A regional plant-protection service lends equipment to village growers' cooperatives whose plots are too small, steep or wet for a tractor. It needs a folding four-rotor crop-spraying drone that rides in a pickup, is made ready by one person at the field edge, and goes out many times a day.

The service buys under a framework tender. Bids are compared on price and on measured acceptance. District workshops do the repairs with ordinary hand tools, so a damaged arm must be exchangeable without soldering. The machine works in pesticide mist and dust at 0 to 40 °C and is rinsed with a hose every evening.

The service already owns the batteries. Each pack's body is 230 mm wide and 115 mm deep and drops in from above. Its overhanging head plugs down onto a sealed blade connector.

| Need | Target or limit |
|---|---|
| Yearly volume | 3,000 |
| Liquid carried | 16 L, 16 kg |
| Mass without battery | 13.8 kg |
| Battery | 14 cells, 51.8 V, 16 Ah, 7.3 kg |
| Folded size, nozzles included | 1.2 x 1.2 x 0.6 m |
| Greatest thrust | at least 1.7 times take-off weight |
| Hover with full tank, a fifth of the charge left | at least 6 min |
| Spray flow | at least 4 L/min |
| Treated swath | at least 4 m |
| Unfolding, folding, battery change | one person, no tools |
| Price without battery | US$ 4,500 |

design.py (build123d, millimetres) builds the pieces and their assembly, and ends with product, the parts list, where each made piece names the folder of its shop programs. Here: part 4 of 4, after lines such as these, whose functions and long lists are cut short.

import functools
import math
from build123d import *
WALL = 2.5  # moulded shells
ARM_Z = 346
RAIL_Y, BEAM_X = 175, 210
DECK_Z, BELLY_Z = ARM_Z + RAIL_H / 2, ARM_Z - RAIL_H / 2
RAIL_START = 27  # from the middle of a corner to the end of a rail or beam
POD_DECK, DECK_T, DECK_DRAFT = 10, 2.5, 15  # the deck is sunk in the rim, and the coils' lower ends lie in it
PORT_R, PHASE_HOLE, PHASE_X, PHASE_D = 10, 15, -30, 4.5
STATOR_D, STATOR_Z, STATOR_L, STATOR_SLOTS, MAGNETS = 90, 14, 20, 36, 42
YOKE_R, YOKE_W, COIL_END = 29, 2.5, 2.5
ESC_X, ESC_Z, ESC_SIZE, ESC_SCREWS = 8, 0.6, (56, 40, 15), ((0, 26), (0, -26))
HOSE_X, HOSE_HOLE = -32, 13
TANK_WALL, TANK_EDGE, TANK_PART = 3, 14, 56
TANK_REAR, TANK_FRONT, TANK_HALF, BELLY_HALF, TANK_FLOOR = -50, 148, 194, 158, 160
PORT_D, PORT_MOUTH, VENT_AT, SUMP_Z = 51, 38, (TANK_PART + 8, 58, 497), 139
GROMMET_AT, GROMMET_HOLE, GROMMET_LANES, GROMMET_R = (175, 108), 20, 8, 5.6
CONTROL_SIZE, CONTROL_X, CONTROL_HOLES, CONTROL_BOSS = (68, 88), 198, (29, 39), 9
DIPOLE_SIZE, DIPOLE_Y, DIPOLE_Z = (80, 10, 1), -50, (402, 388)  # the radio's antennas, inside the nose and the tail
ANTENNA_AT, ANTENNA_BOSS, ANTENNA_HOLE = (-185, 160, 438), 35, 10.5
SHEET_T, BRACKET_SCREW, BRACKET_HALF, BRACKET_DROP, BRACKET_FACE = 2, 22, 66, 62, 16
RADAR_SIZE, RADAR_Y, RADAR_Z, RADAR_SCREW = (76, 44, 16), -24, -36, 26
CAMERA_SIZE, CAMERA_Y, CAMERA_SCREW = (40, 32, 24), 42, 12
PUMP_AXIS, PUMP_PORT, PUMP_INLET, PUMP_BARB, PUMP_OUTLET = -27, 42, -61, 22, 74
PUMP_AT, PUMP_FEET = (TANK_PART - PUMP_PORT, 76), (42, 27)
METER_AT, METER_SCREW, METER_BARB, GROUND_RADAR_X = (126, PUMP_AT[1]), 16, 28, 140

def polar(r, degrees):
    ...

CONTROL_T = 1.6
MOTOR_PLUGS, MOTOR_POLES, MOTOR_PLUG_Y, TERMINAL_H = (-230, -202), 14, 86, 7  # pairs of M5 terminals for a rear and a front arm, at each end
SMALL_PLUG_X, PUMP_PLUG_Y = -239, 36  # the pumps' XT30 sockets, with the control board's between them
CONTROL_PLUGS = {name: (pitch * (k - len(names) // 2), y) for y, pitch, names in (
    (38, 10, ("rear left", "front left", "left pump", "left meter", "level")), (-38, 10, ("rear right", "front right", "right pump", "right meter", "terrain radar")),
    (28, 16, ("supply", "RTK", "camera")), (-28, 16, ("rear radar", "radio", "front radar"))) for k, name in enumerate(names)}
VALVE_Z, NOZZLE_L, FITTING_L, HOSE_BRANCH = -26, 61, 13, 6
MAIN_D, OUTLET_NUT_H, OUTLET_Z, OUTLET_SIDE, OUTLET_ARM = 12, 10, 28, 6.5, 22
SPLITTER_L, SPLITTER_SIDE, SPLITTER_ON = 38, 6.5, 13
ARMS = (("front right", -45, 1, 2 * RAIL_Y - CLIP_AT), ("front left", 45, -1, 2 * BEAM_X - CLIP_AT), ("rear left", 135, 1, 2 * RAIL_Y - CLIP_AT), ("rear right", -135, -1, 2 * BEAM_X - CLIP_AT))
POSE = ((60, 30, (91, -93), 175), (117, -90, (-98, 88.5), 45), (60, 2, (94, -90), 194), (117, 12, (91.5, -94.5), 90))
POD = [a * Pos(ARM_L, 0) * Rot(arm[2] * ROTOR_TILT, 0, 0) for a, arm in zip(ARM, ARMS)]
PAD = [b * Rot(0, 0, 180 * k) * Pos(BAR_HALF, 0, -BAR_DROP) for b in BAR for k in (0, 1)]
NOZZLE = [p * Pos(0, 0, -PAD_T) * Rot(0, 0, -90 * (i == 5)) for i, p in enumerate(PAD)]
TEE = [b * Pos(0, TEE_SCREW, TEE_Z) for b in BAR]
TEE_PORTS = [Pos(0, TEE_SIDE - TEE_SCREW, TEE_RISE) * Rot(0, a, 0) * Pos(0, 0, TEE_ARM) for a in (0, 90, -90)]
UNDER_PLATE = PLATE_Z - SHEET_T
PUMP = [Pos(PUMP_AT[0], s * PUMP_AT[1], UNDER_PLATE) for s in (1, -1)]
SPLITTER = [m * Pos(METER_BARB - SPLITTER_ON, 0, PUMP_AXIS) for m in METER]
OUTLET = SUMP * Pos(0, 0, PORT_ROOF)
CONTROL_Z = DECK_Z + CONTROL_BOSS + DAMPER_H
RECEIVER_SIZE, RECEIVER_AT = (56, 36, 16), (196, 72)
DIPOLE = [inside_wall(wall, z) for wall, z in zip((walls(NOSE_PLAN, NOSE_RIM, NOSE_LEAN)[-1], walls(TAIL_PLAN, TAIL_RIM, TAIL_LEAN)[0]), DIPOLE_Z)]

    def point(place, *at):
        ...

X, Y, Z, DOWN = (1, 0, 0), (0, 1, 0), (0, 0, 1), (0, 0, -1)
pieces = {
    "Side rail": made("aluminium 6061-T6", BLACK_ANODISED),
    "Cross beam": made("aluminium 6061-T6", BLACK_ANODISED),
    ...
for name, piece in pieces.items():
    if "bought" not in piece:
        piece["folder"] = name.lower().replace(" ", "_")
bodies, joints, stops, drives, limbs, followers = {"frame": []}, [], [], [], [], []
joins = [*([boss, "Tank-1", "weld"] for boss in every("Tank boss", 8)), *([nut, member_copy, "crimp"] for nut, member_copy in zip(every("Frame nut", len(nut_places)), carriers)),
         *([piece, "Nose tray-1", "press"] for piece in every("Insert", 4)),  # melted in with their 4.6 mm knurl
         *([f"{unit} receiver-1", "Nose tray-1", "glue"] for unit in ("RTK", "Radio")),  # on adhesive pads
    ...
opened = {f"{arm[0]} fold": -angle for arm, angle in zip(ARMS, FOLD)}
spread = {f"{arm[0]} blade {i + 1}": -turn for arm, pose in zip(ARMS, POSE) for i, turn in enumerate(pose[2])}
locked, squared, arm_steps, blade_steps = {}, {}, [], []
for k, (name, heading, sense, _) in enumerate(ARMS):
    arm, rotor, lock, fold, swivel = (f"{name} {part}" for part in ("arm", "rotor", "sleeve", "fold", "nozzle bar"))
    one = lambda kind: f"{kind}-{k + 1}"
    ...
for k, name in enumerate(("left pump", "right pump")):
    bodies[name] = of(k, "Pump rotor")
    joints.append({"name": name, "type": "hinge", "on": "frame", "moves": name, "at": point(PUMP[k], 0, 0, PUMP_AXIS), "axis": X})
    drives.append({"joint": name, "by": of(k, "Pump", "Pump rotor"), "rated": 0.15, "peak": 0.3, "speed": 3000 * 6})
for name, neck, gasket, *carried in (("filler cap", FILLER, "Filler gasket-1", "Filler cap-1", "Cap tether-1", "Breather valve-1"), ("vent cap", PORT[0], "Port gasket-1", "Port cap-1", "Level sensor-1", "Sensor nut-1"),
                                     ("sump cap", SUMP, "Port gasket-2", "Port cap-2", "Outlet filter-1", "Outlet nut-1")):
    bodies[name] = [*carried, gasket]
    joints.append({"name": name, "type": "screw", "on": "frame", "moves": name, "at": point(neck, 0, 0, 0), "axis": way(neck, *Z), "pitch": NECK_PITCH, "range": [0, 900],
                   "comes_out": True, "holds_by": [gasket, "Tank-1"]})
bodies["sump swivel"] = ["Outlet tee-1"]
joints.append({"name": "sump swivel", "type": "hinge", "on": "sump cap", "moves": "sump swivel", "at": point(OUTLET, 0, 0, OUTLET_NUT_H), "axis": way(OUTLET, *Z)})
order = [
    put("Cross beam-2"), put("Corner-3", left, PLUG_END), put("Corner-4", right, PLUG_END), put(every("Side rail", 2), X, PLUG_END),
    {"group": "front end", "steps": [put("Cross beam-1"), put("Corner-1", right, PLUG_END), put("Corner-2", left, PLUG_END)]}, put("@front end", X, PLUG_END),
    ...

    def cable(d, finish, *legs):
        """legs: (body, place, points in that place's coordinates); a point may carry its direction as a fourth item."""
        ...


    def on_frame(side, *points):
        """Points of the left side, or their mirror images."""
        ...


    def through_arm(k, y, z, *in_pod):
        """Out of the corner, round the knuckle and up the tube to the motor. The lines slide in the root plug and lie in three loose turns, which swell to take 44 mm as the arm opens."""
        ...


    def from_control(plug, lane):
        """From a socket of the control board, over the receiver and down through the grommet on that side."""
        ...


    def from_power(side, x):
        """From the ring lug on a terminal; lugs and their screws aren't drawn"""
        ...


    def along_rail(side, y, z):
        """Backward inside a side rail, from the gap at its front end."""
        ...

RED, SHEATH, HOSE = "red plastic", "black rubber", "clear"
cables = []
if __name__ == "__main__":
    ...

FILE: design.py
    for k, (name, heading, _, _) in enumerate(ARMS):
        side, front, arm, bar_body = math.copysign(1, heading), abs(heading) < 90, f"{name} arm", f"{name} nozzle bar"
        end, esc_x, splitter_place = BEAM_X - RAIL_START, ESC_X - ESC_SIZE[0] / 2, SPLITTER[side < 0]
        for finish, s in ((RED, 1), (SHEATH, -1)):
            x, lane = MOTOR_PLUGS[front] + 3.6 * s, ARM_Z + 1.5 + 2.5 * s
            if front:
                way_there = on_frame(side, (x - 2, 146, 378), (x - 3, 168, 369 + 2 * s), (-end - 6, RAIL_Y + 2, lane + 2), (8 - end, RAIL_Y + 2, lane), (30 - end, RAIL_Y + 2, lane), (end - 20, RAIL_Y + 2, lane), (end + 8, RAIL_Y + 1, lane))
            else:
                way_there = on_frame(side, (x + 4, 131, 379), (x + 15 - 1.3 * s, 150, 373), (x + 19.5 - 1.3 * s, 166, 357))
            cables.append(cable(4.5, finish, from_power(side, MOTOR_PLUGS[front] + s * MOTOR_POLES / 2), way_there, *through_arm(k, 2.6 * s, 3, (-62, 5.6 * s, 2.5), (-42, 6.5 * s, 0), (esc_x - 5, 9 * s, -6), (esc_x, 9 * s, -7))))
        way_there = on_frame(side, (180, 132, 353), (192, 157, 354)) if front else along_rail(side, -5, -2)
        cables.append(cable(3, SHEATH, from_control(name, 2 + front), way_there, *through_arm(k, 0, 7.5, (-62, 0, 5), (-44, 0, 4), (esc_x - 5, 0, -9), (esc_x, 0, -10))))
        cables += [cable(PHASE_D, SHEATH, (arm, POD[k], [(esc_x, y, -3), (PHASE_X + 2.5, y, 2), (PHASE_X, y, POD_DECK - DECK_T), (PHASE_X, y, STATOR_Z - COIL_END)])) for y in (-PHASE_D, 0, PHASE_D)]
        outlet = side * SPLITTER_SIDE * (-1 if front else 1)
        if front:
            way_there = on_frame(side, (210, 74, 150), (180, 106, 268), (168, 131, 322), (188, 153, 340))
        else:
            way_there = on_frame(side, (208, 110, 124), (172, 141, 150), (40, 148, 184), (-58, 146, 204), (-125, 138, 292), (-166, 135, 325), (-188, 153, 340))
        middle = math.radians((POSE[k][3] + 270) / 2)
        drop = (-62, 0, -2), (-44, 0, -6), (HOSE_X - 1.5, 0, -21), (HOSE_X, 0, -36), (34 * math.cos(middle), 34 * math.sin(middle), -66)
        cables.append(cable(8, HOSE, ("frame", splitter_place, [(SPLITTER_L - 10, outlet, 0), (SPLITTER_L + 2, outlet, 0)]), way_there, *through_arm(k, 0, -5, *drop),
                            (bar_body, TEE[k] * TEE_PORTS[0], [(0, 0, 10), (0, 0, -6)])))
        for port, pad in zip(TEE_PORTS[1:], PAD[2 * k:]):
            cables.append(cable(HOSE_BRANCH, HOSE, (bar_body, TEE[k] * port, [(0, 0, -6), (0, 0, 8)]), (bar_body, pad, [(-28, 11 if port is TEE_PORTS[1] else -11, 41), (-2, 0, 24), (0, 0, 16), (0, 0, 10)])))
    for k, (side, hand) in enumerate(((1, "left"), (-1, "right"))):
        low, (x, y, z) = UNDER_PLATE + PUMP_AXIS, ANTENNA_AT
        port, barb = Vector(TANK_PART - OUTLET_ARM, OUTLET_SIDE, OUTLET.position.Z - OUTLET_Z), Vector(TANK_PART - PUMP_BARB, PUMP_AT[1], UNDER_PLATE + PUMP_INLET)
        back, across = Vector(-(barb - port).length / 2, 0, 0), (barb - port) / 2
        loop = [port + Vector(-6, 0, 0) + across * (1 - u) + back * v for u, v in (polar(1, angle) for angle in range(0, 181, 45))]
        cables += [
            cable(MAIN_D, HOSE, on_frame(side, port + Vector(10, 0, 0), *loop, barb + Vector(10, 0, 0))),
            cable(8, HOSE, on_frame(side, (PUMP_AT[0] + PUMP_OUTLET - 8, PUMP_AT[1], low), (METER_AT[0] - METER_BARB + 8, PUMP_AT[1], low))),
            cable(4, SHEATH, on_frame(side, (SMALL_PLUG_X, PUMP_PLUG_Y, 384), (SMALL_PLUG_X, PUMP_PLUG_Y + 8, 395), (-234, 80, 392), (-214, 110, 389), (-196, 132, 383), (-184, 147, 382), (-168, 151, 371), (-162, 151, 335), (-132, 150, 286), (-56, 140, 180), (6, 122, low + 6), (16, 104, low), (16, 98, low))),
            cable(3, SHEATH, from_control(f"{hand} pump", 4), on_frame(side, (156, 106, 300), (152, 112, 200), (100, 126, 150), (36, 118, low + 6), (26, 104, low), (26, 98, low))),
            cable(3, SHEATH, from_control(f"{hand} meter", 5), on_frame(side, (160, 100, 300), (160, 104, 180), (152, 108, 140), (134, 98, low + 10), (129, 88.5, low + 10))),
            cable(2.5, SHEATH, on_frame(side, (RECEIVER_AT[0] - 10, side * RECEIVER_AT[1] - 8, DECK_Z + WALL + RECEIVER_SIZE[2]), (RECEIVER_AT[0] - 10, side * RECEIVER_AT[1], DECK_Z + 34), (178, 88, DECK_Z + 38),
                                        (GROMMET_AT[0], GROMMET_AT[1] - 1, DECK_Z + 16), (*GROMMET_AT, DECK_Z + 5, DOWN), (*GROMMET_AT, DECK_Z - 4, DOWN)),
                  along_rail(side, -5, 2), on_frame(side, (-197, 170, 362), (x - 4, y + 3, 400), (x, y, z - 18), (x, y, z - 9)))]
    for plug, side in (("RTK", 1), ("radio", -1)):
        (u, v), top = CONTROL_PLUGS[plug], CONTROL_Z + CONTROL_T + 4
        cables.append(cable(3, SHEATH, on_frame(side, (CONTROL_X + u, abs(v), top), (CONTROL_X + u + 2, abs(v) + 4, top + 12), (CONTROL_X + u + 10, 48, top + 18), (RECEIVER_AT[0] + 18, RECEIVER_AT[1] - 6, top + 8),
                                                (RECEIVER_AT[0] + 18, RECEIVER_AT[1] - 4, DECK_Z + WALL + RECEIVER_SIZE[2]))))
    radio = lambda y: [(RECEIVER_AT[0] + RECEIVER_SIZE[0] / 2 + x, RECEIVER_AT[1] + y, DECK_Z + WALL + 10, X) for x in (0, 6)]
    (x, y), at_dipole = (GROMMET_AT[0] + GROMMET_R, GROMMET_AT[1]), [(-18, 0, 9), (-8, 0, DIPOLE_SIZE[2] + 2), (0, 0, DIPOLE_SIZE[2] + 1.3)]
    cables += [
        cable(2.5, SHEATH, on_frame(-1, *radio(-8), (252, 74, 392)), ("frame", DIPOLE[0], at_dipole)),
        cable(3, SHEATH, on_frame(-1, *radio(8), (238, 94, 388), (214, 112, 398), (x + 8, y + 2, DECK_Z + 22), (x, y, DECK_Z + 5, DOWN), (x, y, DECK_Z - 3, DOWN)), along_rail(-1, -5, 10),
              on_frame(-1, (-196, 168, 368), (-204, 152, 386), (-228, 132, 392), (-254, 122, 390), (-264, 98, 388)), ("frame", DIPOLE[1], at_dipole))]
    sensor_x, sensor_z = BEAM_X + BRACKET_FACE + 8, BELLY_Z + RADAR_Z
    round_bracket = lambda y: [(sensor_x - 22, 94, sensor_z + 8), (sensor_x - 3, 82, sensor_z), (sensor_x, y + 6, sensor_z), (sensor_x, y, sensor_z)]
    cables += [
        cable(3, SHEATH, from_control("supply", 1), along_rail(1, -5, 6), on_frame(1, (-198, 166, 364), (-200, 148, 386), (-222, 112, 393), (-238, 84, 398), (-242, 40, 401), (SMALL_PLUG_X, 9, 397), (SMALL_PLUG_X, 0, 384))),
        cable(3, SHEATH, from_control("camera", 7), on_frame(1, (184, 100, 322), *round_bracket(CAMERA_Y + CAMERA_SIZE[0] / 2))),
        cable(3, SHEATH, from_control("front radar", 7), on_frame(-1, (184, 100, 322), *round_bracket(RADAR_SIZE[0] / 2 - RADAR_Y))),
        cable(3, SHEATH, from_control("terrain radar", 6), on_frame(-1, (168, 90, 300), (176, 56, 180), (180, 24, 146), (170, 18, UNDER_PLATE - 8), (GROUND_RADAR_X + RADAR_SIZE[1] / 2, 18, UNDER_PLATE - 8))),
        cable(3, SHEATH, from_control("rear radar", 1), along_rail(-1, -5, 6),
              on_frame(-1, (-191, 162, 352), (-185, 146, 350), (-186, 112, 322), (-200, 30, 268), (-222, 0, 252), (-sensor_x, -6, 260), (-sensor_x, -6, sensor_z - RADAR_SIZE[1] / 2))),
        cable(3, SHEATH, from_control("level", 6), on_frame(1, (164, 92, 348), (TANK_FRONT + 2.5, 56, 356), (TANK_FRONT + 2, 45, 385), *((TANK_FRONT + 2.2, 44, z) for z in (398, 440, 452)),
                                                              (120, 46, 499), (84, 54, 521), (VENT_AT[0] + 1, VENT_AT[1], VENT_AT[2] + 18), (*VENT_AT[:2], VENT_AT[2] + 12)))]

    turning = lambda turns: {**{f"{name} rotor": sense * turns * 360 for name, _, sense, _ in ARMS}, "left pump": turns * 360, "right pump": turns * 360}
    product = {
        "name": "Folding four-rotor crop sprayer, 16 L", "yearly": 3000, "pieces": pieces, "bodies": bodies, "joins": joins, "joints": joints, "stops": stops, "drives": drives,
        "limbs": limbs, "followers": followers, "slings": [["Cap tether-1", "filler cap", "frame"]], "cables": cables,
        "tools": [{"on": "Tank-1", "at": [TANK_PART, 0, BELLY_Z], "payload_kg": 16}], "balances": True, "order": order,
        "show": [{"move": opened, "seconds": 1.8}, {"move": {**locked, **spread, **squared}, "seconds": 1.4}, {"move": turning(6), "seconds": 3, "steady": True}],
        "spec": {"grams": 13800, "volts": 51.8,
                 "loads": [{"in": "Tank-1", "bar": 0.06}],  # the head of liquid and the breather's setting
                 "flows": [{"of": "water", "bar": 0.06, "in": [TANK_PART, 0, BELLY_Z], "out": point(PUMP[1], PUMP_PORT - PUMP_BARB / 2, 0, PUMP_INLET), "bore": 3},  # the suction side
                           {"of": "water", "bar": 3.5, "in": point(PUMP[1], PUMP_OUTLET - 5, 0, PUMP_AXIS), "out": point(NOZZLE[0], 0, 0, -NOZZLE_L), "bore": 3}]}}  # the pump's full pressure
